**Background**
Order warehouses sort single items by machine, but people still lift the items out of totes and lay them on the sorter's feed belt. That work is heavy and hard to staff. We need a robotic induction picking cell: a station in which a robot takes one item at a time from a tote and sets it on the belt.

**Goals**
- Pick boxed goods of up to 5 kg from anywhere in a tote.
- Find each item and read its barcode before it travels on.
- Bring full totes in and take emptied ones away.
- Keep hold of the item through an emergency stop.
- Run 16 hours a day.
- Build 100 cells a year.

**Constraints**
- Totes: 600 × 400 × 330 mm, on rollers 560 mm above the floor.
- Feed belt conveyor: 650 mm wide overall, with its belt 520 mm above the floor.
- The robot and its stand arrive as one unit and are moved by hand through a 900 mm wide opening.
- The whole cell, conveyors included, weighs at most 1,200 kg, for mezzanine floors.
- Supply: 208 V three-phase, with one feed of 20 A and one of 10 A. Both can be padlocked off.
- The tool interface follows ISO 9409-1-40-4-M6, so that the site's other tools fit.
- A stop and reset point stands outside the fence, at least 2 m from the robot's main axis. In teaching, the tool moves at 250 mm/s at most.
- Indoor air, with dust and scraps of card.
- The maker is a machine builder with sheet-metal, welding and machining shops. Casting patterns and simple moulds are possible; die-casting tools are not. Two fitters install the cell.

The designer's answer:

## What 5 kg in a deep tote asks for

The tote's inside runs from 564 to 890 mm above the floor. Its middle lies 1,348 mm from the robot's main axis (1,100 across, 780 along), because the belt takes the nearer place. A tool slim enough to enter the tote weighs about 2 kg, so the wrist carries 7 kg.

I limit a full load to 0.1 g. Lifting, the grip must then hold 5 × 9.81 × 1.1 = 54 N. Swinging sideways, with friction of about 0.5, it needs 5 × 9.81 × (1 + 0.1 ÷ 0.5) = 59 N; at 0.4 g it would need 88 N. Only goods known to weigh 3.4 kg or less may take 0.4 g, for 3.4 × 9.81 × 1.8 = 60 N.

## Which robot

| Option | Result |
|---|---|
| Cartesian bridge | Its beam passes between overhead cameras and tote; no tilt for leaning items |
| Four-axis arm | Simple, but cannot tilt either |
| Six-axis arm, 1.1 m to the wrist | With 213 mm of tool offset it reaches 1,313 mm, short of the tote's middle |
| **Six-axis arm, 1.4 m** | Chosen |

The links are 605 and 670 mm, and the shoulder axis stands 130 mm out from J1. Wrist reach is 130 + 605 + 670 = 1,405 mm. The cup hangs 435 mm below the wrist, so work in the tote puts the wrist 999 to 1,325 mm high. The J2 axis, at 1,240 mm, lies in that band, where reach is longest.

## Holding the item by air

An ejector gives deep vacuum but little flow, and card leaks. A side-channel blower of 180 m³/h and 32 kPa suits it better. A cup with a 70 mm sealing circle holds π/4 × 70² × 0.032 = 123 N, 2.1 times the need. Porous card calls for twice, and at 0.4 g a full load would have only 1.4 times. The gentler limit costs pick rate: a short move takes √(0.4 ÷ 0.1) = 2 times as long. Grip tests have to confirm it. A 46 mm circle would hold 53 N and fail.

The cup hangs on a bellows and a 50 mm tube with 60 mm of sprung stroke. With the cup on the tote's floor, the underside of the wrist is about 64 mm above the rim, or 4 mm at full stroke. Where the tube leans 5° to reach the far floor corner, the wrist stands 20 mm lower, so there the controller keeps the stroke within 30 mm. Air passes the filter before either valve, so scraps stop there. A stop leaves the blower running, and a check valve slows the loss of grip if power fails. Air alone won't hold 5 kg in an abrupt stop: even J1's rated torque slows it at 265 ÷ 35 × 1.6 = 12 m/s², or 1.2 g. So the drive first brakes within the load's limit, and loses power 1.2 s after the stop. Goods travel no faster than that limit can brake in 1 s: for 5 kg that is 0.98 m/s, from which the arm runs on 0.49 m. The empty arm brakes harder. A person walks 1.6 × 1.2 = 1.9 m in that time, so the fence's distance has to be worked out from this, the site's gate and measured stopping times.

## Six joints without motors sticking out

A J2 motor in line with its reducer would reach 84 + 130 = 214 mm from the arm's mid-plane. Beside the reducer, on a toothed belt, it stays under a cover at 135 mm. J3, J5 and J6 use the same layout. Each of the three forks has one cast cheek and one bolted support, so the next link goes in sideways.

The J2 load at full stretch, from estimated masses, is 9.81 × (15×0.25 + 5×0.62 + 6×1.05 + 1.5×1.31 + 2×1.45 + 5×1.49) = 250 N m. The same sum about J3 gives 97 N m. The table adds 0.4 g.

| Axis | Need, N m | Motor × ratio | Reducer | Axis rated / peak |
|---|---|---|---|---|
| J1 | 84 (35 kg m² × 2.4 rad/s²) | 342 | 265 | 265 / 660 |
| J2 | 350 | 448 | 412 | 355 / 900 |
| J3 | 136 | 154 | 125 | 120 / 300 |
| J4 | 25 | 41 | 34 | 28 / 74 |
| J5 | 25 | 48 | 28 | 28 / 57 |
| J6 | 10 | 38 | 24 | 24 / 51 |

At 0.4 g with 5 kg, J3 would pass its rated torque at full stretch, and J2 would have just 5 N m in hand, before the hose's weight. At a full load's 0.1 g they need 97 × 1.1 = 107 and 250 × 1.1 = 275 N m. J4 to J6 are taken with the tube upright and the goods centred 50 mm under the cup. With the tube level, 5 kg would pass the ratings of J5 and J6, so full loads travel upright. Leaning 5° in the tote adds 5 × 9.81 × 0.042 = 2 N m to J5's 25, still within its 28, and that 25 is for 0.4 g, four times a full load's limit. J1 to J3 have cycloidal reducers for shock; J4 to J6 have light strain wave units. Every motor has a brake.

J1 turns ±180°, which a fixed lug cannot allow. A loose steel ring between turret and base carries the stop and swings 16° each way. The lugs' own width takes up 13° of that, so the stop acts at 183°.

## A stand that rolls, then holds

A floor pedestal would need a crane and a separate control cabinet. A welded cabinet, 780 × 680 mm, carries the arm and holds blower and drives. Loose on its casters it would be unsafe. Cabinet, base and turret resist tipping with about 279 × 9.81 × 0.272 = 744 N m, while J2 can peak at 900. So the cabinet rolls over four anchor posts 80 mm high and is bolted down through shimmed spacers. Whether a mezzanine deck bears the anchors' pull has to be worked out before release.

## Eyes on their own frame

Cameras on the cabinet would shake with the arm. A separate gantry of 75 mm square tube carries two depth cameras, four barcode readers and two item sensors. Posts and rails have 3 mm walls, except the two camera rails with 6 mm, for M6 threads. With 6 mm throughout, it would gain about 16 m × 5.7 kg/m = 91 kg. The legs are screwed to the top frame on site.

## Materials and processes at 100 a year

| Pieces | Material | Process | What it asks of the shape |
|---|---|---|---|
| Base, turret, links, supports | A356 | Sand casting, milling | 2° draft, 2.5 mm stock |
| Side covers, elbow cap, tool head | PA12 | Powder printing | No draft; sunk screws |
| Gear case, J4 nose, tilt body, tool bracket | 6061 | Milling | Few set-ups |
| J1 gears | 42CrMo4 | Hobbing, hardening | Ground bores |
| J2 and J3 stop pins, mitre shaft, tool flange | C45 | Turning | Round forms |
| Cabinet plates, gantry | S235 | Laser, saw, weld | Square cuts |
| Doors, panels, electrical box | DC01 | Laser, some bending | 2 mm sheet |
| Scanner hoods, head covers, screen housing | ABS | Injection moulding | 1° draft |
| Bellows, cup | NBR | Rubber moulding | Strips off its core |

Motors, reducers, belts, bearings, blower, cameras, controls and conveyors are bought. Most reducers are ordered with our input shafts and bolt circles, which ties us to their supplier.

## Cables and hose through moving joints

The harness runs inside the arm. J1 and J4 twist it over about half a metre along their axes. At J2 and J3 it lies round a printed drum like a clock spring. Plug pairs under the deck and behind the elbow cap let arm and wrist come off separately. The air hose is too thick to go inside, so it runs outside through a guide ring.

## Building and servicing it

The arm is built, wired and tested on a bench, then bolted to the cabinet from below. On J2, J3, J5 and J6 the motor plate stays slack until the driven pulley has slid into the belt. On site the cabinet is anchored through its open right side, then conveyors, gantry and column follow. The J1 motor is changed from inside the cabinet.

## Check against the brief

| Target | Verdict |
|---|---|
| 5 kg | Grip met by the sum at 0.1 g: 123 N for 59 N; 0.4 g would need 88 N and leave too little. To be tested: leaky card, sideways loads, and the heating of J2 and J3 in work near full stretch |
| Anywhere in the tote | Met by the sum, with the tube leaning. Upright, the cup would reach 1,595 mm and the far floor corner needs 1,617; leaning 5° outward it reaches 130 + √(1,275² − 261²) + 213 × cos 5° + 435 × sin 5° = 1,628. Near the floor, the guide rod behind the upright tube would also keep the cup about 15 mm off the wall next to the arm; there the tube leans 4° the other way (the rod ends 287 mm above the cup's lip, and 287 × sin 4° = 20 mm). Toward that wall's far corner the lean falls to 1.2°, or the sleeve would touch the end wall; the washer under the rod has 50 × 0.68 + 7.5 − 37 = 4.5 mm to clear there and gains 4.1, so the cup stays about 0.4 mm off the wall. To be tested: the seal of a leaning cup |
| Find items, read barcodes | To be tested |
| Totes in and out | Met by size: feed lane, cross transfer and return lane, with 620 mm between the transfer's walls for the 600 mm tote; the handover is to be tested |
| Tote and belt interfaces | Met: rollers at 560 mm; 650 mm belt conveyor with its belt at 520 mm |
| Hold through a stop | Met by the sum: the blower runs on and the drive brakes 5 kg at 0.1 g, with 123 N for 59 N; the braking is to be tested. A power cut drops the arm's brakes abruptly and can still shed 5 kg; holding time without power to be tested. To brake gently then, the drive needs a buffered supply, which isn't in the model yet |
| 16 h a day | To be tested, the harness first |
| 100 a year | Not shown yet. The processes suit it: sand castings and simple moulds, no die-casting tools. Shop hours per cell have to be worked out, and printing, hobbing and hardening need suppliers |
| 900 mm opening | Met: 789 mm from stop button to isolator handle, arm folded lengthwise. The push by hand, for about 279 + 30 = 309 kg on casters, is to be tested |
| 1,200 kg | 1,040 kg estimated; to be weighed |
| 20 A and 10 A feeds | Each has a lockable isolator, and 7 A fits the 10 A feed. The other draws 17.8 A at rated power, but under the US code (NEC) a 20 A breaker carries only 80%, or 16 A, for over 3 hours. The lasting current has to be worked out; above 16 A, drive or blower must draw less |
| Tool interface | Screws and centring met: four M6 on 40 mm, 25 mm pilot. The 6 mm pin is pressed into the flange; for tools that bring their own, the hole must become 6 H7 and the pin loose |
| Stop point | 2.4 m from J1, beyond the 2 m asked; whether that is outside the fence must be checked once the fence's distance is known |
| 250 mm/s | Provided by the drive; to be tested |
| Dust and scraps | Filter ahead of the valves; to be tested |
| Two fitters | To be tested: the gantry's top frame weighs about 77 kg and needs a lifting aid |

Three trade-offs remain. With the hose on, J1, J4 and J6 must stay within 90° of the home position. The 26 mm throat would see 0.05 m³/s ÷ 531 mm² = 94 m/s at full flow, so very leaky goods lose suction there; if the site's goods do, the throat must be widened. And the J6 motor must turn whenever J5 does, because its belt passes that joint. Pick rate is not yet proven.

The model that follows still lacks:

- the fence's distance for the gentle stop, which holds up release
- the sum for the anchors' pull on a mezzanine deck, which holds it up too
- a buffered supply for the drive, to brake gently in a power cut
- a 6 H7 hole with a loose pin in the tool flange, for tools that bring their own pin

design.py (build123d, millimetres) builds the pieces and their assembly, and ends with product, the parts list, where each made piece names the folder of its shop programs. Its other words: bodies: what moves as one, the first standing still; joins: how the copies of a body hold; joints: a tree, each at 0 in the pose drawn; after: joints that move first; holds_by: the pair that keeps a setting, or hand, or load; loose: taken away before the rest moves; stops: copies that meet at the end of a range; couples: gears, screws, belts and cables; followers: pushed along until they touch; springs: their two ends; cables: drawn only; order: each copy with the way it comes from, and how far; show: about six seconds of the product at work; stands: false if it is held, hung or bolted down; mounted: what a wall, door or bench holds; pushed: stays until it is moved on; yearly: how many are made in a year; spec: the ratings, loads, sizes and flows of such a product; drives: what moves each axis; tools: tool points with their payload; unit: two parts of one bought reducer or screw; harnesses: wires and cables with their ends, holds and runs, cut to length. Part 1 of 7:

FILE: design.py
"""Robotic induction picking cell: a six-axis arm with a suction tool on a wheeled cabinet, a camera gantry, a panel column and conveyors."""
import math
from bisect import bisect
from collections import namedtuple
from functools import cache
from itertools import accumulate, pairwise, repeat

from build123d import *


def polar(r, angle, about=(0, 0)):
    return about[0] + r * math.cos(math.radians(angle)), about[1] + r * math.sin(math.radians(angle))


def ring(pcd, count, start=0, about=(0, 0)):
    return [polar(pcd / 2, start + 360 * k / count, about) for k in range(count)]


def corners(u, v, about=(0, 0), turn=0):
    return [polar(b * v, turn + 90, polar(a * u, turn, about)) for a, b in ((1, 1), (-1, 1), (-1, -1), (1, -1))]


# ---- Shop sizes
PITCH = {3: 0.5, 4: 0.7, 5: 0.8, 6: 1, 8: 1.25, 10: 1.5, 12: 1.75}
CLEAR = {3: 3.4, 4: 4.5, 5: 5.5, 6: 6.6, 8: 9, 10: 11, 12: 13.5}
HEAD = {3: 5.5, 4: 7, 5: 8.5, 6: 10, 8: 13, 10: 16, 12: 18}  # ISO 4762
KEY = {3: 2.5, 4: 3, 5: 4, 6: 5, 8: 6, 10: 8, 12: 10}
WASHER = 6.4, 12, 1.6  # ISO 7089 M6
INSERT = 4, 5, 8  # heat-set, M4
STOCK = 2.5  # on the machined faces of castings
DRAFT = math.tan(math.radians(2))
MOULD_DRAFT = math.tan(math.radians(1))
PLAY = 0.04  # of a pilot in its bore
GRIP = 0.08  # of a press fit
BEARING_GRIP = 0.015  # of a bearing's rings: K7 and k5
PIN_GRIP = 0.02  # holes are reamed so much under size for m6 pins that nothing else keeps in
GROUND = 0.15  # left on a face that is ground after hardening
LEAD = 0.5  # lead-in chamfers
PILOT = 2  # depth of the recess that centres a reducer's output
SLIP = 0.02  # of a keyed hub, or a bearing's ring that is set in retaining compound
MASTER_D, MASTER_DEEP = 4.02, 6  # reamed holes for the pins of the mastering gauges; each pair is in line when its axis is at 0

# ---- Axes: lengths, and the angles at which the arm stands
DECK_Z = 760
J2_OUT, J2_UP, UPPER_ARM, J4_OFFSET, FOREARM, FLANGE_X = 130, 480, 605, 20, 670, 88
POSE = {"J1": 90, "J2": 25, "J3": 34.5, "J4": -24, "J5": -55.5, "J6": 12}
LIMITS = {"J1": (-180, 180), "J2": (-60, 140), "J3": (-165, 70), "J4": (-170, 170), "J5": (-125, 125), "J6": (-360, 360)}

# ---- Drives
Servo = namedtuple("Servo", "frame length pcd m flange pilot shaft reach watts torque grams")
SERVO_80 = Servo(80, 130, 90, 6, 8, 70, 19, 35, 1000, 3.18, 3200)
SERVO_60 = Servo(60, 110, 70, 5, 7, 50, 14, 30, 400, 1.27, 1600)
SERVO_40 = Servo(40, 86, 46, 4, 5, 30, 8, 20, 150, 0.48, 620)
ENCODER_L, SOCKET_OUT, POWER_SOCKET, BUS_SOCKET = 14, 22, -7.6, 5.6
Reducer = namedtuple("Reducer", "od flange pcd n m body depth out_z out_d out_pcd out_n out_m shaft grams")
FLAT_20 = Reducer(70, 6, 64, 8, 3, 56, 16.7, 13, 46, 37, 8, 5, 8, 650)
REDUCER = {  # but for J4's, they are ordered with the arm's own input shafts and bolt circles
    "J1": Reducer(190, 14, 176, 12, 6, 160, 31, 26, 120, 98, 8, 8, 64, 9500),
    "J2": Reducer(159, 14, 147, 12, 6, 133, 40, 25, 118, 92, 8, 8, 14, 6300),
    "J3": Reducer(112, 10, 101, 8, 5, 88, 26, 20, 78, 60, 10, 6, 11, 2400),
    "J4": Reducer(95, 8, 84, 12, 3, 74, 25.5, 19, 62, 46, 8, 4, 34, 1330),
    "J5": FLAT_20,
    "J6": FLAT_20._replace(out_m=4),
}
INPUT_BEARING, INPUT_NECK_D = (12, 18, 4), 24  # the flat units' input shafts run in one of these, and in a bearing beside the cam
RATIO = {"J1": 47, "J2": 141, "J3": 121, "J4": 80, "J5": 100, "J6": 80}
Hollow = namedtuple("Hollow", "bore pcd n m drop")  # hollow input shafts; drop: how far they stand below the body
HOLLOW = {"J1": Hollow(38, 52, 6, 4, 7), "J4": Hollow(21, 27.5, 6, 3, 6)}
Belt = namedtuple("Belt", "pitch width driven driver teeth")
BELT = {"J2": Belt(5, 25, 28, 28, 110), "J3": Belt(5, 9, 30, 30, 118), "J4": Belt(3, 6, 38, 36, 69), "J5": Belt(3, 6, 24, 24, 158), "J6": Belt(3, 6, 24, 24, 98)}
TOOTH = {3: (0.38, 1.15, 0.8), 5: (0.57, 2.05, 1.15)}  # HTD: pitch line over the land, tooth depth, back
HUB_L, RIM_T = 7, 1  # of the pulleys
KEYWAY = {8: (3, 1.4, 10), 11: (4, 1.8, 14), 14: (5, 2.3, 20), 19: (6, 2.8, 25)}  # DIN 6885, by shaft: width, depth in the hub, length of the key


def pitch_radii(b):
    return b.driven * b.pitch / math.tau, b.driver * b.pitch / math.tau


def centres(b):
    """The distance between the pulleys at which the belt is taut."""
    (r1, r2), c = pitch_radii(b), b.teeth * b.pitch / 2
    for _ in range(20):
        a = math.asin((r1 - r2) / c)
        c = (b.teeth * b.pitch - r1 * (math.pi + 2 * a) - r2 * (math.pi - 2 * a)) / (2 * math.cos(a))
    return c


MotorPlate = namedtuple("MotorPlate", "w h t u v m")
MOTOR_PLATE = {80: MotorPlate(124, 88, 6, 53, 26, 5), 60: MotorPlate(98, 66, 5, 41, 16, 4), 40: MotorPlate(46, 68, 4, 12, 28.5, 3)}

# ---- Base: z up from the disc, the connector box toward -y
BASE_R, BASE_WAIST_R, BASE_H, FOOT_H, WALL = 118, 112, 228, 12, 6
J1_SEAT, BASE_RING_H, BASE_OPEN_R = 200, 22, 80
BASE_BOLTS, BASE_DOWELS = corners(84, 45), ring(192, 2)
BASE_SPOTS, BASE_SPOT_Y, BASE_PLUG, BASE_PLUG_Y = [(-53, 214), (53, 214)], -103, (0, 193), -114
BOX_W, BOX_H, BOX_Z, BOX_Y, BOX_CLIP, PLATE_T = 164, 166, 90, -175, 24, 10
PLATE_SCREWS = [(x, BOX_Z + z) for x, z in ((-54, 76), (54, 76), (75, 0), (54, -76), (-54, -76), (-75, 0))]
PLATE_PLUGS = [(x, z) for z in (140, 30) for x in (-34, 0, 34)] + [(-34, 104), (-34, 66)]
PLATE_SOCKET, PLATE_LAMPS = (18, 84), [(-58, 140), (58, 140)]
BOARD_W, BOARD_H, BOARD_Z, BOARD_POST = 104, 46, 132, 10
BOARD_HOLES, BOARD_PLUGS = corners(47, 18), {"J1": (27, 11), "J2": (26, -9), "J3": (-30, 15), "J4": (-14, 15)}
CELL_D, CELL_L, CELL_Z, CELL_SUNK, CLAMP_T, CELL_PAD = 14.5, 50, 48, 3, 1, (26, 20, 2)
CLAMP_H = CELL_D - CELL_SUNK + 0.7 * CELL_PAD[2]
CLAMP_SCREWS, CELL_POCKET = [(-27, CELL_Z), (27, CELL_Z)], (33, CELL_L + 0.4, 3.5, [(0, CELL_Z)])
MODULE, PINION_TEETH, GEAR_TEETH, GEAR_Z, GEAR_W, BACKLASH = 1.25, 28, 64, 150, 12, 0.08
J1_MOTOR = (0, -MODULE * (PINION_TEETH + GEAR_TEETH) / 2)
GEAR_CASE_Z, GEAR_CASE_FLOOR, GEAR_CASE_TOP = 132, 148, J1_SEAT - REDUCER["J1"].depth
SUMP_D, SUMP_Z, MOTOR_RING, MOTOR_RECESS = 64, 145, (66, 2), 4  # the O-ring is squeezed to 1.5 on the motor's pilot
GEAR_CASE = [(0, 0, 78), (-33, J1_MOTOR[1] - 33, 9), (33, J1_MOTOR[1] - 33, 9)]
GEAR_ROOM, PINION_WAY = [(0, 0, 58), (*J1_MOTOR, 20)], 39
GEAR_CASE_SCREWS, GEAR_CASE_DOWELS = [polar(70, a) for a in (-35, 15, 65, 115, 165, 215)], [polar(70, a) for a in (-10, 190)]
GREASE_POINTS, BASE_POST, BASE_POST_L = [(-38, 15), (38, 15)], (0, 26), 200
# Grease goes in by a long nipple through the base's side, rises through the J1 reducer, and leaves with the air by a plug in the turret. The gear case's floor has the drains
GREASE_IN, NIPPLE_L, NIPPLE_D, GREASE_THREAD = (0, 160), 92, 12, 10
GREASE_WAY, GREASE_WAY_D, GREASE_OUT_Z, GREASE_RIB = polar(REDUCER["J1"].out_pcd / 2, 202.5), 6, 241, 22
CABLE_TUBE_D, CABLE_TUBE_BORE, CABLE_TUBE_TOP, SEAL_D, SEAL_W = 35, 29, 240, 47, 7
SEAL_LEAD, MOTOR_SEAL, LIP_GRIP = (32, 4.5), (19, 35, 7), 0.5  # DIN 3760: the tube's end diameter and the length of its cone
# The J1 stop: a lug under the turret pushes the lug of a loose steel ring on to one of two lugs in the base, 3 degrees past each end of the range.
# Where a site needs less swing, it gets a ring with a wider lug. Lugs: inner radius, outer radius, half angle
STOP_RING, RING_LUG, TURRET_LUG, BASE_LUG, BASE_LUG_GAP = (142, 158, 6), (75, 108, 6), (82, 98, 7), (99.5, 114, 8), 22
J1_CASE_TOP, J1_MASTER_Z = J1_SEAT + REDUCER["J1"].out_z - PILOT - 1.5, (222, 237)

# ---- Forks: y across the arm, the belts' side at -y, the support and the cables at +y
Fork = namedtuple("Fork", "shape inner floor rim cover wall bevel screws m bolts bolt_m dowels dowel_d bearing")
J2_AT, SHOULDER_LEAN = (J2_OUT, J2_UP), 42
J2_MOTOR = polar(-centres(BELT["J2"]), SHOULDER_LEAN, J2_AT)
SHOULDER = Fork([(*J2_AT, 83), (*J2_MOTOR, 98)], 70, 84, 114, 135, 12, 12,
                [polar(77, a, J2_AT) for a in (-44, 42, 128)] + [polar(92, a, J2_MOTOR) for a in (140, 222, 304)] + [polar(84.5, a, polar(-102.5, SHOULDER_LEAN, J2_AT)) for a in (-44, 128)], 4,
                corners(60, 34, J2_MOTOR), 8, ring(124, 2, 0, J2_MOTOR), 8, (60, 78, 10))
J3_AT, J3_BELT_LEAN = (UPPER_ARM, 0), -6
J3_MOTOR = polar(-centres(BELT["J3"]), J3_BELT_LEAN, J3_AT)
ELBOW = Fork([(*J3_AT, 67), (322, 64, 16), (322, -14, 16)], 58, 67, 86, 99.5, 10, 8,
             [(311, 25), (400, 71.4), (500, 66.8), (400, -35.3), (500, -48.6), polar(62, 45, J3_AT), polar(62, -45, J3_AT)], 4,
             [(330, -9), (330, 58), (422, -11), (422, 56)], 6, [(376, -12), (376, 58)], 6, (40, 52, 7))
J5_MOTOR, J6_MOTOR = (-centres(BELT["J5"]), 0), (-centres(BELT["J6"]), 0)
WRIST = Fork([(0, 0, 44), (-208, 0, 52)], 40, 46, 59, 70, 8, 6,
             [(40, 0), (-256, 0), (-80, 43.1), (-80, -43.1), (-165, 46.4), (-165, -46.4)], 3,
             corners(36, 32, (-182, 0)), 4, [(-182, 32), (-182, -32)], 4, (30, 37, 4))
FORK, WRIST_HUB = {"J2": SHOULDER, "J3": ELBOW, "J5": WRIST}, MOTOR_PLATE[40].t
TURRET_Z, TURRET_FLOOR, TURRET_TOP, TURRET_SLOPE, TURRET_BOSS, BRIDGE_R = 230, 244, 362, 10, 140, 94
SHOULDER_WINDOW, ELBOW_WINDOW, ELBOW_WINDOW_AT = (84, 144), (88, 50), (370, 24)
WRIST_WINDOW, WRIST_WINDOW_X, WRIST_SUPPORT_WINDOW, WRIST_SUPPORT_WINDOW_X = (160, 46), -167, (138, 46), -156
SHOULDER_POSTS, ELBOW_POSTS, WRIST_POST = [(40, 398), (40, 491)], [(450, 14), (535, 42)], (-238, 14)
ELBOW_POST_L = 20
CHEEK_FACE, HUB_FACE = {"J2": 87, "J3": 72, "J5": 60}, {"J2": 90, "J3": 68}  # radii to which the faces on both sides of the running gaps are milled
Stop = namedtuple("Stop", "radius angle link foot sunk nose buffer deep m")  # a stud with a buffer that runs in an arc groove; link: the link's angle on the fork at 0
STOP = {"J2": Stop(61, 260, 90, 32, 7, 26, 34, 12, 10), "J3": Stop(43, 180, -90, 26, 4, 20, 26, 9, 8)}
BUFFER_GRIP = 0.7  # the buffers are stretched onto the studs
MASTER = {"J2": (61, 120, 30), "J3": (43, -48, 42), "J5": (27, 90, 90)}  # radius, angle on the support, angle on the link
CABLE_WAY = {"J2": (46, 64), "J3": (30, 47)}  # cored through the spigots: diameter, where it begins
Drum = namedtuple("Drum", "r low top tie tie_y")  # the harness winds on it like a clock spring; tie: its angle on the link
DRUM, DRUM_WALL, DRUM_GAP = {"J2": Drum(32, 89, 129, 22, 120), "J3": Drum(29, 72, 95, 0, 90)}, 3, (9, 115)  # the gap by which it goes in lies so far on from the tie
BELT_ROOM = {"J3": 2.5}  # its belt cover is so much deeper, for the motor's shaft

# ---- Links. Rows: x along the link, width, lowest and highest z, fullness of the section
HUB_R = 88
BEAM = [(0, 116, -58, 78, 3), (66, 116, -42, 83, 3.2), (132, 114, -34, 82, 3.4), (198, 110, -32, 79, 3.5), (264, 108, -30, 77, 3.6), (330, 108, -26, 75, 4)]
MOTOR_HOUSE = [(322, -14, 14), (424, -15, 14), (426, 60, 14), (322, 64, 14)]
HOUSING_BACK, HOUSING_FRONT, CAP_L = -72, 128, 20
HOUSING = [(HOUSING_BACK - STOCK, 108, -82, 82, 5), (-28, 108, -82, 82, 4.6), (25, 108, -78, 82, 4.2), (78, 108, -69, 82, 3.6), (HOUSING_FRONT + STOCK, 108, -60, 81, 3.2)]
CAP_SCREWS = corners(38, 67) + [(46, 0), (-46, 0)]
NOSE_T, NOSE_SIZE, NOSE_Z = 20, (106, 138, 40), 10
NOSE_SCREWS = [(43, -24), (-43, -24), (42, 51), (-42, 51), (0, 72.5)]
NOSE_DOWELS, J4_BELT_LEAN = [(44, -10), (-44, -10)], -80
J4_MOTOR, J4_PLATE_X, J4_SPACER = polar(centres(BELT["J4"]), J4_BELT_LEAN, (0, J4_OFFSET)), 94, 30
J4_PLATE_T, J4_RECESS, J4_SPOTS = HOUSING_FRONT - J4_SPACER - J4_PLATE_X, 7, ring(5, 4, 45)
J4_SPACERS, J4_POST, J4_POST_L, LINER_D = [(-26, -14), (-24, -38), (24, 55), (-24, 55)], (0, 38), 120, 19
TUBE_D, TUBE_ROOT_D, COLLAR_D, COLLAR_X, COLLAR_T = 76, 92, 106, -295, 10
J4_STOP_R, TUBE_TURN, DOG_X, DOG_SUNK = 53.5, 30, 5, 13  # the stop lies off the middle, clear of the folded upper arm
J4_STOP, J4_MASTER = (polar(J4_STOP_R, TUBE_TURN + a, (0, J4_OFFSET)) for a in (-90, 90))
TUBE_START, TUBE_END = HOUSING_FRONT + NOSE_T + REDUCER["J4"].out_z, FOREARM + COLLAR_X
COLLAR_SCREWS, TUBE_SCREWS, COLLAR_PILOT = ring(93, 6, 30), ring(93, 6, 30 - TUBE_TURN), 76
WRIST_BODY = [(-284, 98, -49, 49, 2), (-243, 102, -50, 50, 2.8), (-202, 98, -50, 50, 4), (-161, 92, -48, 48, 5), (-120, 88, -47, 47, 6), (-79, 86, -45, 45, 6)]
USER_X, USER_Z, USER_SIZE, USER_T = -230, 56, (90, 46), 6
USER_SCREWS, USER_PLUGS, USER_SOCKET = corners(39, 17, (USER_X, 0)), [(x, y) for x in (-236, -219, -202) for y in (-9, 9)], (-258, 0)
TILT_R, TILT_HALF, TILT_NOSE, J6_SEAT = 39, WRIST.inner - 1.5, 42, 60
TILT_SHAPE = [(0, 0, TILT_R), (J6_SEAT, -34.5, 1), (J6_SEAT, 34.5, 1)]
MITRE_TEETH, MITRE_BACK, MITRE_BEARING, MITRE_BEARING_Y = 20, 20, (8, 16, 5), (22, 41)  # module 1
MITRE_HUB, MITRE_SCREW, MITRE_WAY, MITRE_KEYS, J6_MASTER = 16, [(0, 15.5)], 38, (14.5, 59), (31, -29)  # keys 3 wide, as on the motors' shafts
MITRE_GRIP = 0.01  # of the shaft in its bearings: m5, so they are ordered with C3 play
FLANGE_D, FLANGE_PILOT, FLANGE_SCREWS, FLANGE_PIN = 50, 25, ring(40, 4, 45), polar(20, 90)  # ISO 9409-1-40-4-M6
FLANGE_TURN = 180 / FLAT_20.out_n
FLANGE_BOLTS, FLANGE_DOWEL = ring(FLAT_20.out_pcd, FLAT_20.out_n, FLANGE_TURN), polar(FLAT_20.out_pcd / 2, 270)

# ---- Tool: x out of the flange, z up the suction tube
TOOL_X, TOOL_PLATE, TOOL_PLATE_T, TOOL_ARM_T, TOOL_RING_D = 125, 58, 10, 14, 84
TOOL_ARM, TOOL_WINDOW = [(TOOL_X, 0, TOOL_RING_D / 2), (TOOL_PLATE_T, TOOL_PLATE / 2 - 2, 2), (TOOL_PLATE_T, 2 - TOOL_PLATE / 2, 2)], (40, 36, 10, [(42, 0)])
SLEEVE_D, SLEEVE_Z, SLEEVE_SCREWS = 60, (-165, 45), ring(71, 4, 45)
SUCTION_D, SUCTION_WALL, SUCTION_Z = 50, 2, (-360, 130)
STROKE, SLEEVE_BUSH, ROD_BUSH = 60, (50, 55, 25, 63, 2), (8, 10, 10, 15, 1)  # bushes: bore, outside, length, flange and its thickness
ROD_X, ROD_L, YOKE_T, ROD_WASHER = -50, 190, 10, (4.3, 15, 1)  # the guide rod keeps the tube from turning
YOKE_Z, YOKE, YOKE_BORE = SLEEVE_Z[1] + SLEEVE_BUSH[4], [(0, 0, 32), (ROD_X, 0, 8)], SUCTION_D + 0.12
ROD_END, SPRING_TOP = YOKE_Z - ROD_L, -TOOL_ARM_T / 2 - ROD_BUSH[4]
SPRING_WIRE, SPRING_D, SPRING_COILS, SPRING_FREE, SPRING_L = 1.2, 13, 45, 215, SPRING_TOP - ROD_END  # 22 N at rest, 39 N at the end of the stroke
TIP_Z, NECK_D, THROAT_D, CUP_Z, CUP_D = (-368, -348), 36, 26, (-435, -419), 74
HEAD_D, HEAD_Z, HEAD_BEND_Z, HEAD_BEND_R, HEAD_BEND, HEAD_TURN, CUFF_D, HOSE_D = 70, 105, 142, 38, 58, -12, 40, 50
HOSE_PLATE_AT, HOSE_PLATE_SIZE, HOSE_PLATE_T, HOSE_PLATE_LEAN = (494, 8), (328, 60), 8, -3.5
HOSE_POSTS, HOSE_POST_L, CUFF_L, INSERT_T, HOSE_SUNK = [(436, -8), (488, -11), (488, 14)], 35, 45, 2, 18
HOSE_LIP, HOSE_LIP_AT = (16, HOSE_PLATE_SIZE[1], 3), polar(8 - HOSE_PLATE_SIZE[0] / 2, HOSE_PLATE_LEAN, HOSE_PLATE_AT)
HOSE_LIP_SCREWS = ring(36, 2, 90 + HOSE_PLATE_LEAN, HOSE_LIP_AT)
HOSE_Y, HOSE_RING_AT, KEEPER_POSTS, KEEPER_H = 157, (590, -21), [(630, 21), (526, 6)], 75

# ---- Cabinet
CAB_W, CAB_D, CAB_LOW, CAB_TOP, CAB_PLATE, TOP_T, CAB_POST, CAB_POST_WALL, SHEET = 780, 680, 104, 750, 10, 12, 50, 5, 2
CAB_FLOOR, CAB_ROOF = CAB_LOW + CAB_PLATE, CAB_TOP - TOP_T - CAB_PLATE
CAB_MID, CAB_INSIDE = (CAB_FLOOR + CAB_ROOF) / 2, CAB_ROOF - CAB_FLOOR
CAB_POSTS, CASTERS, TOP_SCREWS = corners(362, 312), corners(322, 272), ring(340, 4, 45)
LIFT_POINTS, WIDE_12 = [(-235, 275), (235, 275)], 14.5  # two DIN 580 eyes hoist the loose top plate, 49 kg, and no more: the cabinet goes on its casters, or on a fork under its floor plate
DISC_D, DISC_NOTCHES, DECK_HOLE, DISC_SCREWS, SUNK_HEAD = 398, 20, 110, ring(262, 20, 9), 13.5
DOOR_W, DOOR_H, DOOR_Z, DOOR_LAP, FRAME_T, SIDE_DOOR_W, SIDE_DOOR_Y = 560, 596, 426, 14, 4, 404, -62
PULL_SIZE, DOOR_PULL, SIDE_PULL, DOOR_LOCK, DOOR_BUMPER = (38, 100), (-186, 424), (35, 415), (-234, 428), (-194, 158)
SIDE_LOCK, FANS, FAN_CUT = (95, 415), [(-105, 565), (-105, 240)], 140
SCREEN_AT, SCREEN_SIZE, SCREEN_DEEP, SCREEN_POST, GLASS_SIZE, GLASS_DROP, STOP_BUTTON = (54, 616), (310, 212), 60, 45, (256, 146), 6, (8, 84)
SCREEN_SCREWS, GLASS_SCREWS, DOOR_RAIL, DOOR_RAIL_SIZE = corners(138, 90), corners(136, 50), (-170, 684), (120, 8, 20)
HINGE_SPAN, LOCK_D, LOCK_FLATS, LOCK_GRIP, CATCH_X, CATCH_T = 400, 19, 16, 12, (27, 48), 6
DOOR_SWING = 141.2, -57.9, 166.5  # front, side and box door
BUTTON_HOLE, SCREEN_WALL = 16.25, 3.5
ANCHORS, FLOOR_EARTHS = corners(308, 130), [(230, -265), (-320, 195), (335, 215), (-150, 305), (-60, 195)]
ANCHOR_H, ANCHOR_THREAD, ANCHOR_HOLE, ANCHOR_WASHER, BASE_WASHER = 80, 36, 16, (13, 37, 3), (13, 24, 2.5)  # the cabinet and its glands roll over the anchors with 17 to spare
FLOOR_GLANDS = {"Station": (-290, 40), "Gate": (-245, 40), "Link": (-200, 40)}
EARTH_STUDS = {"Front door": (215, 200), "Side door": (-210, 200), "Right panel": (250, 200), "Rear panel": (200, 200)}
STUB_AT, STUB_THREAD = (-235, 365), 36
RELEASE_AT, RELEASE_SIZE, RELEASE_SCREWS, PENDANT_AT, PENDANT_THREAD = (-30, 600), (90, 70, 70), corners(53, 28), (80, 600), 20  # on the right panel
BLOWER_AT, BLOWER_FEET, BUFFER_H = (150, 20), corners(70, 125, (-55, 0)), 20
RACK_Y, RACK_W, RACK_H, RACK_T, RACK_FOOT = 270, 640, 530, 5, 45
RACK_SCREWS, DRIVE_AT, DRIVE_SIZE = [(x, RACK_Y - 28) for x in (-280, 0, 280)], (-140, 400), (320, 240, 160)
DRIVE_SCREWS, RAIL_AT, RAIL_L = corners(140, 130, DRIVE_AT), (170, 570), 290
RAIL_SCREWS, GLAND_AT, DATA_GLAND_AT = ring(230, 2, 0, RAIL_AT), (110, 690), (-50, 690)
RACK_POSTS, EARTH_SCREWS = [(-100, 630), (70, 450), (175, 450)], [(5, 590), (5, 625), (235, 470), (290, 470), (300, 632), (-10, 200)]
RELAY_AT, RELAY_SIZE, RELAY_RAIL_L = (-215, 195), (112, 90, 100), 160
RELAY_RAIL_SCREWS = ring(RELAY_RAIL_L - 30, 2, 0, RELAY_AT)
RELAY_SOCKETS = {"Control": (-24, 33, 11), "Service": (27, 33, 12), "Station": (-33, -30, 9), "Gate": (-2, -30, 4), "Link": (25, -30, 5)}  # on its front: place, and the poles of the plug
ISOLATOR_AT, ISOLATOR_SIZE, ISOLATOR_SCREWS, SIGNAL_D = (235, 686), (60, 68, 50), corners(24, 24), 7
DRIVE_SOCKETS = {  # on its top, no two alike: x, how far from the mounting plate, the plug, the socket's width, height and depth
    "J1": (-110, 100, "Mini-Fit 2x3", 14.4, 10.2, 9.5), "J2": (-70, 100, "Mini-Fit 2x4", 18.6, 10.2, 9.5), "J3": (-30, 100, "Mini-Fit 2x5", 22.8, 10.2, 9.5),
    "J4": (10, 100, "Micro-Fit 2x3", 10.4, 7.4, 6.5), "J5": (45, 100, "Micro-Fit 2x4", 13.4, 7.4, 6.5), "J6": (80, 100, "Micro-Fit 2x5", 16.4, 7.4, 6.5),
    "bus": (-135, 140, "D-sub 9", 31.7, 15.6, 1.5), "control": (120, 140, "pluggable 3.81 12", 47.1, 11.6, 6.5), "mains": (125, 55, "pluggable 5.08 4", 20.9, 15.6, 8.5),
    "service": (-40, 140, "pluggable 3.81 14", 54.7, 11.6, 6.5)}
DRIVE_PORT, BRIDGE_H = (90, 50), 5
RAIL_DEVICES = {"Drive breaker": (58, (54, 90, 70)), "Main breaker": (115, (54, 90, 70)), "Safety contactor": (175, (45, 90, 95)), "Power supply": (230, (50, 120, 110)), "Blower breaker": (285, (45, 90, 85))}

# ---- Gantry
BEAM_W, BEAM_WALL, GANTRY_W, GANTRY_D, GANTRY_H, GANTRY_AT = 75, 3, 1040, 2150, 2330, (-1145, 282)
GANTRY_POSTS = corners((GANTRY_W - BEAM_W) / 2, (GANTRY_D - BEAM_W) / 2, GANTRY_AT)
TAPPED_WALL = 6  # of tubes that take M6 threads
HEAD_RAILS, MIDDLE_RAIL, FOOT_SIZE, FOOT_T, SOCKET_W, SOCKET_H = (-178, 808), 460, 180, 10, 80, 76
SPIGOT_W, SPIGOT_L, SPIGOT_SCREWS, FOOT_JACKS = 65, 220, (30, 110, 190), ring(136, 4)  # the legs are screwed to the top frame on site, and levelled
RAIL_PLUG_T, SPIGOT_BEVEL = 5, 4  # the spigot's weld lies in its bevel and is dressed flush, so that the post slides up to the rail
POST_STRIP, POST_STRIP_AT = (36, 1200, 6), (-10, 1035)  # on the front of the sensors' post: from its middle, and its lower end
HEAD_X, HEAD_SPAN, HEAD_REACH, BRACKET_T, BRACKET_H = -1008, 300, 170, 4, 90
SCANNER_IN, SCANNERS = [(97, 152), (112, 130), (112, 152), (112, 152)], [(890, 168, 0), (870, 203, -4), (930, -42, -14), (920, 14, -14)]  # from the post; height, turn, tilt
HOOD, HOOD_T, HOOD_WINDOW, CAGE, CRADLE_DROP, CRADLE_T, CRADLE_D, ARM_T = 205, 40, 84, 95, 122, 3, 100, 8
SIDE_SENSORS = (1440, 1090)

# ---- Stop station: it belongs outside the site's fence, where its buttons are worked with the cell in view. It stands 2.4 m from J1, to be checked once the fence's distance is known
STATION_AT, STATION_POST, STATION_Z, STATION_SIZE, STATION_PLATE_T = (190, 2400), (60, 60, 3), 1050, (200, 80, 60), 6
STATION_SCREWS, STATION_LEAD = ring(170, 2), (55, 0)

# ---- Column
COLUMN_X, COLUMN_Y, COLUMN_H, COLUMN_POST = (-337, -197), (420, 1420), 1995, 80
GUSSET_H, GUSSET_W, VISION_Y, VISION_X, VISION_H = 1280, 255, (540, 860), 112, 1150
VISION_PORTS, VISION_KNOB, COLUMN_VENT = [(90, y) for y in (570, 600, 660, 680, 700, 725)], (-109, 1015), (-205, 700)
EBOX_W, EBOX_Y, EBOX_Z = 275, (425, 1125), (1320, 1998)
EBOX_LAMPS = [(x, z) for x in (-22, 23) for z in (1907, 1864, 1820, 1668, 1623, 1578, 1523, 1475)] + [(-22, 1712)]
EBOX_SOCKETS = [(x, z) for x in (-22, 23) for z in (1775, 1425, 1376)] + [(-153, 1955)]
EBOX_BLOCK, EBOX_VENT, EBOX_LOCK, VENT_SIZE, VENT_CUT = (-127, 1796), (-110, 1495), (475, 1660), 140, 100
EBOX_EAVE, EBOX_STUDS, EBOX_DOOR_STUD = 10, [(-130, 760), (28, 1085), (35, 780)], (1065, 1420)  # the lid's eave keeps the shut door on its pins
EBOX_GLANDS = {"Mains": (35, 885, 8), "Motor": (0, 885, 8.5), "Lanes": (-35, 885, 8.5), "Link": (-70, 885, SIGNAL_D), "Network": (-80, 1050, 6.5), "Computer": (45, 945, 8)}  # x, y, cable
EBOX_ISOLATOR = (-25, 1430)  # in the back wall
CONTROLLER_AT, CONTROLLER_SIZE = (860, 1760), (440, 300, 210)
CONTROLLER_SCREWS = corners(190, 120, CONTROLLER_AT)
COLUMN_FACE_SCREWS, COLUMN_TOP_SCREWS = [(42, 1194), (-42, 1194), (-42, 1132), (-42, 953)], [(x, y) for x in (-42, 42) for y in (25, 710)]

# ---- Conveyors
LANE_W, ROLLER_Z, ROLLER_D, ROLLER_PITCH, BELT_Z, GUARD_Z = 650, 560, 50, 75, 520, 592
FEED_LANE, RETURN_LANE, TRANSFER = ((-1051, 455), 2830), ((-2012, 455), 2025), ((-1381, 780), 301)  # start and length
LANE_WALL, LANE_END, LANE_LOW, LANE_TOP, GATE_W = 22, 15, ROLLER_Z - 100, GUARD_Z + 8, 635  # each lane's wall is open toward the cross transfer, so wide
TRANSFER_W, TRANSFER_RISE, POP_UP_LIFT, POP_UP_BELTS = 664, 4, 8, (1, 3, 6, 8)  # the belts rise behind these rollers, to the cross transfer's level
GUARD_TABS = {"Feed lane": (890, 1545, 2220), "Return lane": (735, 1420)}
GUIDE_X, GUIDE_RUN, GUIDE_FUNNEL = 154, 995, 700  # the guide steers totes away from the scanner
BELT_EYES, BELT_FOOT, MERGE_LEG = [(1, 700, 804), (-1, 44, 880)], (260, 544), 290  # side, place along the belt and top
BELT_RUN, CURVE_R, CURVE_ANGLE, MERGE_L, CURVE_LOW, CURVE_SEAM = ((-726, 110), 1175), 855, 45, 900, 260, 440
CARD_AT, CARD_SIZE = (100, 700), (60, 120, 30)  # under the belt's bed
TOTE_SIZE, TOTE_AT, CARTON = (400, 600, 330), (-1100, 780), (180, 130, 105)


# ======== Features
WAY = {"x": Vector(1, 0, 0), "y": Vector(0, 1, 0), "z": Vector(0, 0, 1)}
ORIGIN = [(0, 0)]


def across(axis, at):
    """The sketch plane square to an axis: its coordinates are the other two, in the order x, y, z."""
    return Pos(WAY[axis] * at) * Location({"x": Plane.YZ, "y": Plane.XZ, "z": Plane.XY}[axis])


def discs(d, points=ORIGIN):
    with BuildSketch() as s:
        with Locations(*points):
            Circle(d / 2)
    return s.sketch


def rects(w, h, r=0, points=ORIGIN, turn=0):
    with BuildSketch() as s:
        with Locations(*points):
            RectangleRounded(w, h, r, rotation=turn) if r else Rectangle(w, h, rotation=turn)
    return s.sketch


def slots(length, w, points, turn=0):
    with BuildSketch() as s:
        with Locations(*points):
            SlotOverall(length, w, rotation=turn)
    return s.sketch


def polygon(points, r=0):
    face = Face(Wire.make_polygon(points))
    return face.fillet_2d(r, face.vertices()) if r else face


def hexagon(flats):
    return polygon(ring(flats / math.cos(math.pi / 6), 6))


def sector(inner, outer, half, angle):
    """A piece of a ring that reaches half degrees to each side of an angle."""
    arcs = [[polar(r, angle + k * half) for k in (-1, 0, 1)] for r in (inner, outer)]
    return Face(Wire([Edge.make_three_point_arc(*arc) for arc in arcs] + [Edge.make_line(arcs[0][k], arcs[1][k]) for k in (0, 2)]))


def outline(circles, grow=0):
    """A band drawn tight round circles (x, y, r), which are listed anticlockwise."""
    pairs = list(zip(circles, circles[1:] + circles[:1]))
    normals = [math.degrees(math.atan2(b[1] - a[1], b[0] - a[0]) - math.acos((a[2] - b[2]) / math.dist(a[:2], b[:2]))) for a, b in pairs]
    edges = []
    for (a, b), here, after in zip(pairs, normals, normals[1:] + normals[:1]):
        edges.append(Edge.make_line(polar(a[2] + grow, here, a), polar(b[2] + grow, here, b)))
        edges.append(Edge.make_three_point_arc(*(polar(b[2] + grow, here + (after - here) % 360 * k / 2, b) for k in range(3))))
    return Face(Wire(edges))


def pad(sketch, axis, a, b, mode=Mode.ADD):
    extrude(sketch.moved(across(axis, min(a, b))), amount=abs(b - a), dir=WAY[axis], mode=mode)


def cut(sketch, axis, a, b):
    pad(sketch, axis, a, b, Mode.SUBTRACT)


def block(xs, ys, zs, mode=Mode.ADD):
    pad(rects(abs(xs[1] - xs[0]), abs(ys[1] - ys[0]), 0, [(sum(xs) / 2, sum(ys) / 2)]), "z", *zs, mode)


def taper(axis, *sections, mode=Mode.ADD):
    """A ruled loft through (position, sketch) pairs."""
    loft([sketch.moved(across(axis, at)).face() for at, sketch in sections], ruled=True, mode=mode)


def drafted(w, h, r, axis, wide, narrow, at=(0, 0), mode=Mode.ADD):
    """A moulded block or boss that is w x h at its wide end."""
    lean = MOULD_DRAFT * abs(wide - narrow)
    taper(axis, *((level, discs(w - 2 * less, [at]) if w == h == 2 * r else rects(w - 2 * less, h - 2 * less, r - less, [at])) for level, less in ((wide, 0), (narrow, lean))), mode=mode)


def turned(profile, axis="z", at=(0, 0), mode=Mode.ADD):
    """A revolve of (radius, position along the axis) points."""
    origin = (across(axis, 0) * Pos(*at)).position
    side = WAY["y" if axis == "x" else "x"]
    revolve(Face(Wire.make_polygon([origin + side * r + WAY[axis] * h for r, h in profile])), Axis(origin, WAY[axis]), mode=mode)


def seat(d, axis, mouth, floor, at=(0, 0)):
    """A bore with a lead-in at its mouth."""
    way = math.copysign(LEAD, floor - mouth)
    turned([(0, mouth), (d / 2 + LEAD, mouth), (d / 2, mouth + way), (d / 2, floor), (0, floor)], axis, at, Mode.SUBTRACT)


def section(x, width, z0, z1, n):
    """A link's section at x: an ellipse at n = 2, squarer above; both halves lean in from the parting at y = 0."""
    z, half, edges = (z0 + z1) / 2, (z1 - z0) / 2, []
    lean, turns = DRAFT * width / 2, [k * math.pi / 400 for k in range(401)]
    rise = [abs(math.sin(t)) ** (2 / n) if 0 < k < 400 else 0 for k, t in enumerate(turns)]
    for high in (width / 2, -width / 2):
        fine = [Vector(x, high * r, z + (half - lean * r) * math.copysign(abs(math.cos(t)) ** (2 / n), math.cos(t))) for t, r in zip(turns, rise)]
        run = [0, *accumulate((b - a).length for a, b in zip(fine, fine[1:]))]
        spots = [(bisect(run, s := run[-1] * k / 12) - 1, s) for k in range(1, 12)]
        points = [fine[0], *(fine[i] + (fine[i + 1] - fine[i]) * ((s - run[i]) / (run[i + 1] - run[i])) for i, s in spots), fine[-1]]
        ways = [Vector(0, way * high, -lean).normalized() * (run[-1] / 12) for way in (1, -1)]
        edges.append(Edge.make_spline(points, ways, parameters=list(range(13)), scale=False))
    return Wire(edges)


def lofted(rows, wall=0):
    return Solid.make_loft([section(x, width - 2 * wall, z0 + wall, z1 - wall, n) for x, width, z0, z1, n in rows])


def tooth_flank(module, teeth, backlash):
    """An involute flank from root to tip: (radius, half the tooth's angle)."""
    pitch_r, pressure = module * teeth / 2, math.radians(20)
    base, root, tip = pitch_r * math.cos(pressure), pitch_r - 1.25 * module, pitch_r + module
    involute = lambda a: math.tan(a) - a
    half = lambda r: math.degrees((math.pi * module / 2 - backlash) / (2 * pitch_r) + involute(pressure) - involute(math.acos(min(base / r, 1))))
    start = max(base, root)
    return [(r, half(r)) for r in ([root] if base > root else []) + [start, (start + tip) / 2, tip]]


def spur(module, teeth):
    flank, edges = tooth_flank(module, teeth, BACKLASH), []
    for k in range(teeth):
        up, down = ([polar(r, 360 * k / teeth + side * a) for r, a in flank] for side in (-1, 1))
        edges += [Edge.make_three_point_arc(*points[-3:]) for points in (up, down)] + [Edge.make_line(*points[:2]) for points in (up, down) if len(points) > 3]
        edges += [Edge.make_line(up[-1], down[-1]), Edge.make_line(down[0], polar(flank[0][0], 360 * (k + 1) / teeth - flank[0][1]))]
    return Face(Wire(edges))


# ======== Standard parts and bought drive units
@cache
def make_screw(m, length):
    with BuildPart() as p:
        turned([(0, -length), (0.38 * m, -length), (m / 2, 0.12 * m - length), (m / 2, 0), (HEAD[m] / 2, 0), (HEAD[m] / 2, 0.9 * m), (0.45 * HEAD[m], m), (0, m)])
        cut(hexagon(KEY[m]), "z", 0.45 * m, m)
    return p.part


@cache
def make_sunk_screw(m, length):
    with BuildPart() as p:
        turned([(0, -length), (0.38 * m, -length), (m / 2, 0.12 * m - length), (m / 2, -0.62 * m), (1.12 * m, 0), (0, 0)])
        cut(hexagon(KEY[m] - 1), "z", -0.44 * m, 0)
    return p.part


@cache
def make_button_screw(m, length):
    with BuildPart() as p:
        turned([(0, -length), (0.38 * m, -length), (m / 2, 0.12 * m - length), (m / 2, 0), (0.95 * m, 0), (0.95 * m, 0.08 * m), (0.86 * m, 0.22 * m), (0.38 * m, 0.55 * m), (0, 0.55 * m)])
        cut(hexagon(KEY[m] - 1), "z", 0.2 * m, m)
    return p.part


@cache
def make_set_screw(m, length):
    with BuildPart() as p:
        pad(discs(m), "z", -length, 0)
        cut(hexagon(m / 2), "z", -2, 0)
    return p.part


@cache
def make_dowel(d, length):
    with BuildPart() as p:
        pad(discs(d), "z", 0, length)
        chamfer(p.edges().filter_by(GeomType.CIRCLE), LEAD)
    return p.part


@cache
def make_standoff(m, length, stud):
    with BuildPart() as p:
        pad(hexagon(HEAD[m] - 0.5), "z", 0, length)
        pad(discs(m), "z", -stud, 0)
        cut(discs(m), "z", length - 2.5 * m, length)
    return p.part


def make_insert():
    m, outside, length = INSERT
    with BuildPart() as p:
        pad(discs(outside), "z", -length, 0)
        cut(discs(m), "z", -length, 0)
    return p.part


def make_bearing_ring(size, outer):
    bore, outside, width = size
    middle = bore + 0.35 * (outside - bore)
    with BuildPart() as p:
        pad(discs(outside if outer else middle), "z", 0, width)
        cut(discs(middle + 0.2 if outer else bore), "z", 0, width)
    return p.part


def servo_steps(s):
    """Where stator and brake end, behind the flange's face."""
    return -0.62 * s.length, ENCODER_L - s.length


def servo_shell(s, a, b):
    pad(rects(s.frame, s.frame, s.frame / 16), "z", a, b)
    cut(rects(24, HEAD[s.m] + 2, 2, ring(s.pcd + 22 - HEAD[s.m], 2, 45), 45), "z", a, min(b, -s.flange))
    cut(rects(24, HEAD[s.m] + 2, 2, ring(s.pcd + 22 - HEAD[s.m], 2, 135), 135), "z", a, min(b, -s.flange))


@cache
def make_servo_stator(s, seal=None):
    back = servo_steps(s)[0]
    with BuildPart() as p:
        servo_shell(s, back, 0)
        pad(discs(s.pilot - PLAY), "z", 0, 2.5)
        cut(discs(CLEAR[s.m], ring(s.pcd, 4, 45)), "z", -s.flange, 0)
        cut(discs(s.frame / 2 + 1), "z", back + 6, -s.flange - 4)
        cut(discs(s.shaft + 0.1), "z", back, 2.5)
        if seal:
            cut(discs(seal[1]), "z", 2.5 - seal[2], 2.5)
    return p.part


def shaft_key(d, end, way=-1):
    w, deep, length = KEYWAY[d]
    block((0, d / 2 + deep - 0.3), (0.01 - w / 2, w / 2 - 0.01), (end + way, end + way * (1 + length)))


def keyway(d, length):
    w, deep, _ = KEYWAY[d]
    block((0, d / 2 + deep), (-w / 2, w / 2), (0, length), Mode.SUBTRACT)


def make_key(d):
    w, _, length = KEYWAY[d]
    with BuildPart() as p:
        pad(slots(length - 0.2, w - 0.02, ORIGIN), "z", -w, 0)
    return p.part


@cache
def make_servo_rotor(s):
    back, brake = servo_steps(s)
    with BuildPart() as p:
        pad(discs(s.shaft), "z", brake - 6, s.reach)
        chamfer(p.edges().sort_by(Axis.Z)[-1], LEAD)
        pad(discs(s.frame / 2), "z", back + 7, -s.flange - 5)  # magnets
        pad(discs(0.7 * s.frame), "z", back - 6, back - 3)  # brake disc
        pad(discs(24), "z", brake - 6, brake - 4)  # code disc
        shaft_key(s.shaft, s.reach)
    return p.part


@cache
def make_servo_brake(s):
    back, brake = servo_steps(s)
    with BuildPart() as p:
        servo_shell(s, brake, back)
        cut(discs(0.7 * s.frame + 2), "z", back - 6.3, back)
        cut(discs(s.shaft + 1), "z", brake, back)
    return p.part


@cache
def make_servo_encoder(s):
    brake = servo_steps(s)[1]
    with BuildPart() as p:
        pad(discs(36), "z", -s.length, brake)
        block((8, SOCKET_OUT), (-13.5, 13.5), (2 - s.length, brake - 2))
        cut(rects(10.4, 7.4, 0, [(POWER_SOCKET, brake - ENCODER_L / 2)]), "x", SOCKET_OUT - 6.5, SOCKET_OUT)  # Micro-Fit 2x3 socket: phases, earth and brake
        cut(rects(14.5, 5.5, 0, [(BUS_SOCKET, brake - ENCODER_L / 2)]), "x", SOCKET_OUT - 5, SOCKET_OUT)  # DF11 2x6 socket: the bus, in and out
        cut(discs(26), "z", brake - 8, brake)
    return p.part


J6_NECK = MITRE_BACK + 1 - J6_SEAT


def make_reducer_case(joint):
    r = REDUCER[joint]
    body, inside = (r.body - PLAY) / 2, r.out_d / 2 + 0.1
    back = [(inside, -r.depth)] if joint == "J1" else [(inside, 4 - r.depth), (r.shaft / 2 + 0.1, 4 - r.depth), (r.shaft / 2 + 0.1, -r.depth)]
    with BuildPart() as p:
        turned([*back, (body - LEAD, -r.depth), (body, LEAD - r.depth), (body, 0), (r.od / 2, 0), (r.od / 2, r.flange), (body, r.flange), (body, r.out_z - PILOT - 1.5), (inside, r.out_z - PILOT - 1.5)])
        cut(discs(CLEAR[r.m], ring(r.pcd, r.n)), "z", 0, r.flange)
        if joint == "J1":
            cut(discs(5, GEAR_CASE_SCREWS), "z", -r.depth, 14 - r.depth)
            cut(discs(5.02, GEAR_CASE_DOWELS), "z", -r.depth, 8 - r.depth)
        if joint == "J6":  # the neck for its input bearing
            journal, outside, width = INPUT_BEARING
            pad(discs(INPUT_NECK_D), "z", J6_NECK, -r.depth)
            cut(discs(journal + 4), "z", J6_NECK, 4 - r.depth)
            cut(discs(outside + SLIP), "z", J6_NECK, J6_NECK + width)
    return p.part


def make_reducer_output(joint):
    r = REDUCER[joint]
    low = 0.5 - r.depth if joint == "J1" else 4.2 - r.depth
    with BuildPart() as p:
        pad(discs(r.out_d - PLAY), "z", low, r.out_z)
        chamfer(p.edges().sort_by(Axis.Z)[-1], LEAD)
        if joint in HOLLOW:
            cut(discs(r.shaft + 0.2), "z", low, 0.2)
            cut(discs(r.shaft + 6.2), "z", -6.1, 0.2)
            cut(discs(HOLLOW[joint].bore), "z", low, r.out_z)
        else:
            cut(discs(INPUT_BEARING[0] + 4 if joint == "J5" else r.shaft + 0.2), "z", low, r.out_z - (4 if joint == "J6" else 0))
            cut(discs(r.out_d / 2 + 0.4), "z", low, 0.2)
        if joint == "J6":
            cut(discs(4, [polar(r.out_pcd / 2, 270 - FLANGE_TURN)]), "z", r.out_z - 6, r.out_z)
        if joint == "J1":
            cut(discs(CLEAR[r.out_m], ring(r.out_pcd, r.out_n)), "z", low, r.out_z)
            cut(discs(HEAD[r.out_m] + 1, ring(r.out_pcd, r.out_n)), "z", low, 10 - r.depth)
            cut(discs(GREASE_WAY_D, [GREASE_WAY]), "z", low, r.out_z)
        else:
            cut(discs(r.out_m, ring(r.out_pcd, r.out_n)), "z", r.out_z - 2.5 * r.out_m, r.out_z)
    return p.part


def input_reach(joint, beyond_floor):
    return REDUCER[joint].out_z + FORK[joint].floor - FORK[joint].inner - PILOT + beyond_floor


def make_reducer_input(joint, reach=0):
    r = REDUCER[joint]
    with BuildPart() as p:
        if joint in HOLLOW:
            h = HOLLOW[joint]
            low = -r.depth - h.drop
            pad(discs(r.shaft - PLAY), "z", low, 0)
            pad(discs(r.shaft + 6), "z", -6, 0)  # cam
            cut(discs(h.bore), "z", low, 0)
            cut(discs(h.m, ring(h.pcd, h.n)), "z", low, low + 3 * h.m)
        else:
            pad(discs(r.out_d / 2), "z", 4.4 - r.depth, 0)  # cam
            pad(discs(r.shaft), "z", -r.depth if reach > 0 else r.out_z - 5, reach)
            shaft_key(r.shaft, reach, -1 if reach > 0 else 1)
        if joint == "J5":  # the journals' ends are the shoulders for pulley and gear
            pad(discs(INPUT_BEARING[0]), "z", 0, input_reach(joint, WRIST_HUB))
        if joint == "J6":
            pad(discs(INPUT_BEARING[0]), "z", MITRE_BACK - J6_SEAT, -1)
    return p.part


def belt_point(b, s, h):
    """The point s along the belt from the top of the driven pulley, and h outside its pitch line."""
    (r1, r2), c = pitch_radii(b), centres(b)
    a = math.asin((r1 - r2) / c)
    run, wrap = c * math.cos(a), r2 * (math.pi - 2 * a)
    if s < run:
        return (r1 + h) * math.sin(a) + s * math.cos(a), (r1 + h) * math.cos(a) - s * math.sin(a)
    if s < run + wrap:
        return polar(r2 + h, 90 - math.degrees(a + (s - run) / r2), (c, 0))
    s -= run + wrap
    if s < run:
        return c + (r2 + h) * math.sin(a) - s * math.cos(a), -(r2 + h) * math.cos(a) - s * math.sin(a)
    return polar(r1 + h, math.degrees(a - (s - run) / r1) - 90)


def groove_angles(b):
    """Where a tooth of the belt lies on the driven pulley and on the motor's."""
    x1, y1 = belt_point(b, (b.teeth - 2.5) * b.pitch, 0)
    x2, y2 = belt_point(b, (centres(b) // b.pitch + 2.5) * b.pitch, 0)
    return math.degrees(math.atan2(y1, x1)), math.degrees(math.atan2(y2, x2 - centres(b)))


def make_belt(b):
    (land, depth, back), (r1, r2) = TOOTH[b.pitch], pitch_radii(b)
    tooth = [(-0.29, -land), (-0.16, -land - depth), (0.16, -land - depth), (0.29, -land)]
    low = HUB_L + RIM_T + 0.5
    with BuildPart() as p:
        pad(outline([(0, 0, r1), (centres(b), 0, r2)], back), "z", low, low + b.width)
        cut(polygon([belt_point(b, (k + 0.5 + u) * b.pitch, h) for k in range(b.teeth) for u, h in tooth]), "z", low, low + b.width)
    return p.part


def pulley_rim(b, teeth, driven, turn=0):
    """One flange each: the motor's pulley has it at the hub, the driven one on the far side, so the belt goes on without being prised over either."""
    land, depth, _ = TOOTH[b.pitch]
    r, step, top = teeth * b.pitch / math.tau - land - 0.03, 360 / teeth, HUB_L + 2 * RIM_T + b.width + 1
    groove = [(-0.34, r), (-0.23, r - depth - 0.15), (0.23, r - depth - 0.15), (0.34, r)]
    flange = top - RIM_T if driven else HUB_L
    pad(polygon([polar(radius, turn + (k + u) * step) for k in range(teeth) for u, radius in groove]), "z", HUB_L, top)
    pad(discs(2 * r + 4), "z", flange, flange + RIM_T)
    return top


@cache
def make_pulley(b, bore, driven=False, turn=0):
    with BuildPart() as p:
        pad(discs(bore + 10), "z", 0, HUB_L)
        top = pulley_rim(b, b.driver, driven, turn)
        cut(discs(bore), "z", 0, top)
        keyway(bore, top)
        cut(discs(4, [(0, HUB_L / 2)]), "y", 0, bore / 2 + 5)
    return p.part

def make_j4_ring_pulley():
    b, h = BELT["J4"], HOLLOW["J4"]
    with BuildPart() as p:
        top = pulley_rim(b, b.driven, True, groove_angles(b)[0] + J4_BELT_LEAN)
        cut(discs(h.bore), "z", HUB_L, top)
        cut(discs(3.2, ring(h.pcd, h.n)), "z", HUB_L, top)
    return p.part


@cache
def make_mitre_gear():
    """Its apex is the origin; the teeth run toward it."""
    r, virtual = MITRE_TEETH / 2, MITRE_TEETH * math.sqrt(2)
    flank = [(r * math.tan(math.pi / 4 + math.atan((radius - virtual / 2) / (virtual / 2))), a * math.sqrt(2)) for radius, a in tooth_flank(1, virtual, 0.06)]
    points = [(radius, 360 * k / MITRE_TEETH + a) for k in range(MITRE_TEETH) for radius, a in [(q, -a) for q, a in flank] + flank[::-1]]
    with BuildPart() as p:
        taper("z", *((z, polygon([polar(radius * z / r, a) for radius, a in points])) for z in (6, 12)))
        turned([(0, 7.8), (6.2, 7.8), (7.8, 6.2), (11, 9), (8.5, 11.5), (0, 11.5)], mode=Mode.INTERSECT)
        pad(discs(MITRE_HUB), "z", 11, MITRE_BACK)
        cut(discs(MITRE_BEARING[0]), "z", 6, MITRE_BACK)
        keyway(MITRE_BEARING[0], MITRE_BACK)
        cut(discs(4, MITRE_SCREW), "x", 0, MITRE_HUB / 2)
    return p.part


def make_fitting(m, stud, d, high):
    """A capped port, socket or lamp that screws into a plate."""
    with BuildPart() as p:
        pad(hexagon(d), "z", 0, 3)
        pad(discs(d - 1), "z", 3, high)
        chamfer(p.edges().sort_by(Axis.Z)[-1], d / 8)
        pad(discs(m), "z", -stud, 0)
    return p.part


def make_lip_seal(bore, outside, width):
    """Its open side, toward the grease, is at the top."""
    r, rim = bore / 2, outside / 2
    with BuildPart() as p:
        turned([(r + 1, 0), (rim, 0), (rim, width), (rim - 1.2, width), (rim - 1.2, 1.4), (r + 2.4, 1.4), (r + 2.4, width - 1), (r + 0.8, width - 1), (r - LIP_GRIP / 2, width - 2.2), (r + 1, width - 4.5)])
    return p.part


def make_grease_nipple():
    r, tip = NIPPLE_D / 2, NIPPLE_L
    with BuildPart() as p:
        turned([(2, -10), (GREASE_THREAD / 2, -10), (GREASE_THREAD / 2, 0), (r, 0), (r, tip - 12), (2.4, tip - 12), (2.4, tip - 6), (3.25, tip - 4), (2.4, tip), (0, tip), (0, tip - 14), (2, tip - 14)])
        pad(hexagon(17) - discs(4), "z", tip - 30, tip - 14)
    return p.part


def make_o_ring(bore, cord):
    with BuildPart() as p:
        Torus((bore + cord) / 2, cord / 2)
    return p.part


def make_plain_ring(bore, outside, width, edge=0):
    with BuildPart() as p:
        pad(discs(outside), "z", 0, width)
        cut(discs(bore), "z", 0, width)
        if edge:
            fillet(p.edges().filter_by(GeomType.CIRCLE), edge)
    return p.part


# ======== Base
def box_face(grow=0, ridge=0):
    w, h, c = BOX_W / 2 + grow, BOX_H / 2 + grow, BOX_CLIP + 0.6 * grow
    half = [(w - c, -h), (w, c - h), (w, h - c), (w - c, h)] + ([(0, h + ridge)] if ridge else [])
    return polygon([(x, BOX_Z + z) for x, z in half + [(-x, -z) for x, z in half]], 0 if ridge else 8)


@cache
def base_skin():
    with BuildPart() as p:
        turned([(0, -STOCK), (BASE_R, -STOCK), (BASE_R, FOOT_H), (BASE_WAIST_R, FOOT_H + WALL), (BASE_R, BASE_H - 2), (BASE_R - 2, BASE_H), (BASE_R - 2, BASE_H + STOCK), (0, BASE_H + STOCK)])
        pad(box_face(0, 2), "y", BOX_Y - STOCK, -50)
    return p.part


@cache
def base_room():
    bore, inside = REDUCER["J1"].body / 2 - STOCK, BASE_WAIST_R - WALL
    with BuildPart() as p:
        turned([(0, -10), (BASE_OPEN_R, -10), (BASE_OPEN_R, BASE_RING_H), (inside - 3, BASE_RING_H), (inside, BASE_RING_H + 4), (inside + 4, J1_SEAT - 24), (inside - 4, J1_SEAT - 14), (bore, J1_SEAT - 14),
                (bore, J1_SEAT + STOCK), (inside, J1_SEAT + STOCK), (inside + 4, J1_SEAT + 7), (inside + 4, BASE_H + 8), (0, BASE_H + 8)])
        pad(outline(GEAR_CASE, 4), "z", -10, BASE_RING_H + 8)  # gear case and motor pass here
        pad(box_face(-7), "y", BOX_Y + 14, -55)
        pad(box_face(-13), "y", BOX_Y - 10, BOX_Y + 14)
        for side in (-1, 1):
            cut(sector(*BASE_LUG, 90 + side * (BASE_LUG_GAP + BASE_LUG[2])), "z", J1_SEAT + STOCK, BASE_H + STOCK)
    return p.part


def make_base():
    r = REDUCER["J1"]
    with BuildPart() as p:
        add(base_skin())
        add(base_room(), mode=Mode.SUBTRACT)
        cut(discs(3 * BASE_R), "z", -STOCK, 0)
        cut(discs(3 * BASE_R), "z", BASE_H, BASE_H + STOCK)
        cut(box_face(5), "y", BOX_Y - STOCK, BOX_Y)
        cut(discs(r.od + 6), "z", J1_SEAT, J1_SEAT + STOCK)
        seat(r.body, "z", J1_SEAT, J1_SEAT - 15)
        cut(discs(r.m, ring(r.pcd, r.n)), "z", J1_SEAT - 15, J1_SEAT)
        cut(discs(12, BASE_BOLTS), "z", 0, BASE_RING_H + 1)
        cut(discs(8, BASE_DOWELS), "z", 0, BASE_RING_H + 1)
        cut(discs(4, PLATE_SCREWS), "y", BOX_Y, BOX_Y + 11)
        cut(discs(20, BASE_SPOTS), "y", -BASE_R - 1, BASE_SPOT_Y)
        cut(discs(6, BASE_SPOTS), "y", BASE_SPOT_Y, BASE_SPOT_Y + 10)
        cut(discs(24, [BASE_PLUG]), "y", -BASE_R - 1, BASE_PLUG_Y)
        cut(discs(10, [BASE_PLUG]), "y", BASE_PLUG_Y, BASE_PLUG_Y + 12)
        cut(discs(MASTER_D, [(0, J1_MASTER_Z[0])]), "y", BASE_R - MASTER_DEEP, BASE_R)
        cut(discs(NIPPLE_D + 1, [GREASE_IN]), "x", BASE_OPEN_R, BASE_R)
    return p.part


def make_connector_plate():
    front = BOX_Y - PLATE_T
    with BuildPart() as p:
        pad(box_face(), "y", front, BOX_Y)
        cut(discs(CLEAR[4], PLATE_SCREWS), "y", front, BOX_Y)
        cut(discs(8.5, PLATE_SCREWS), "y", front, front + 5)
        cut(discs(12, PLATE_PLUGS), "y", front, BOX_Y)
        cut(discs(6, PLATE_LAMPS), "y", front, BOX_Y)
        cut(discs(20, [PLATE_SOCKET]), "y", front, BOX_Y)
        cut(discs(3, [(x, BOARD_Z + z) for x, z in BOARD_HOLES] + CLAMP_SCREWS), "y", BOX_Y - 7.5, BOX_Y)
        cut(rects(*CELL_POCKET), "y", BOX_Y - CELL_SUNK, BOX_Y)
    return p.part


def make_encoder_board():
    with BuildPart() as p:
        pad(rects(BOARD_W, BOARD_H), "z", 0, 1.6)
        cut(discs(3.2, BOARD_HOLES), "z", 0, 1.6)
    return p.part


def make_battery():
    with BuildPart() as p:
        pad(discs(CELL_D), "z", -CELL_L / 2, CELL_L / 2)
        fillet(p.edges().filter_by(GeomType.CIRCLE), 1)
    return p.part


def folded(points, t, axis, a, b):
    """Sheet of thickness t along a line of corners (its middle), bent at an inner radius of t."""
    with BuildSketch() as s:
        with BuildLine() as line:
            FilletPolyline(*points, radius=1.5 * t)
        trace(line.line, line_width=t)
    pad(s.sketch, axis, a, b)


CLAMP_LINE = [(s * x, y + CLAMP_T / 2) for s in (-1, 1) for x, y in [(CELL_D + 1, CLAMP_H), (CELL_D + 1, 0), (33, 0)][::s]]
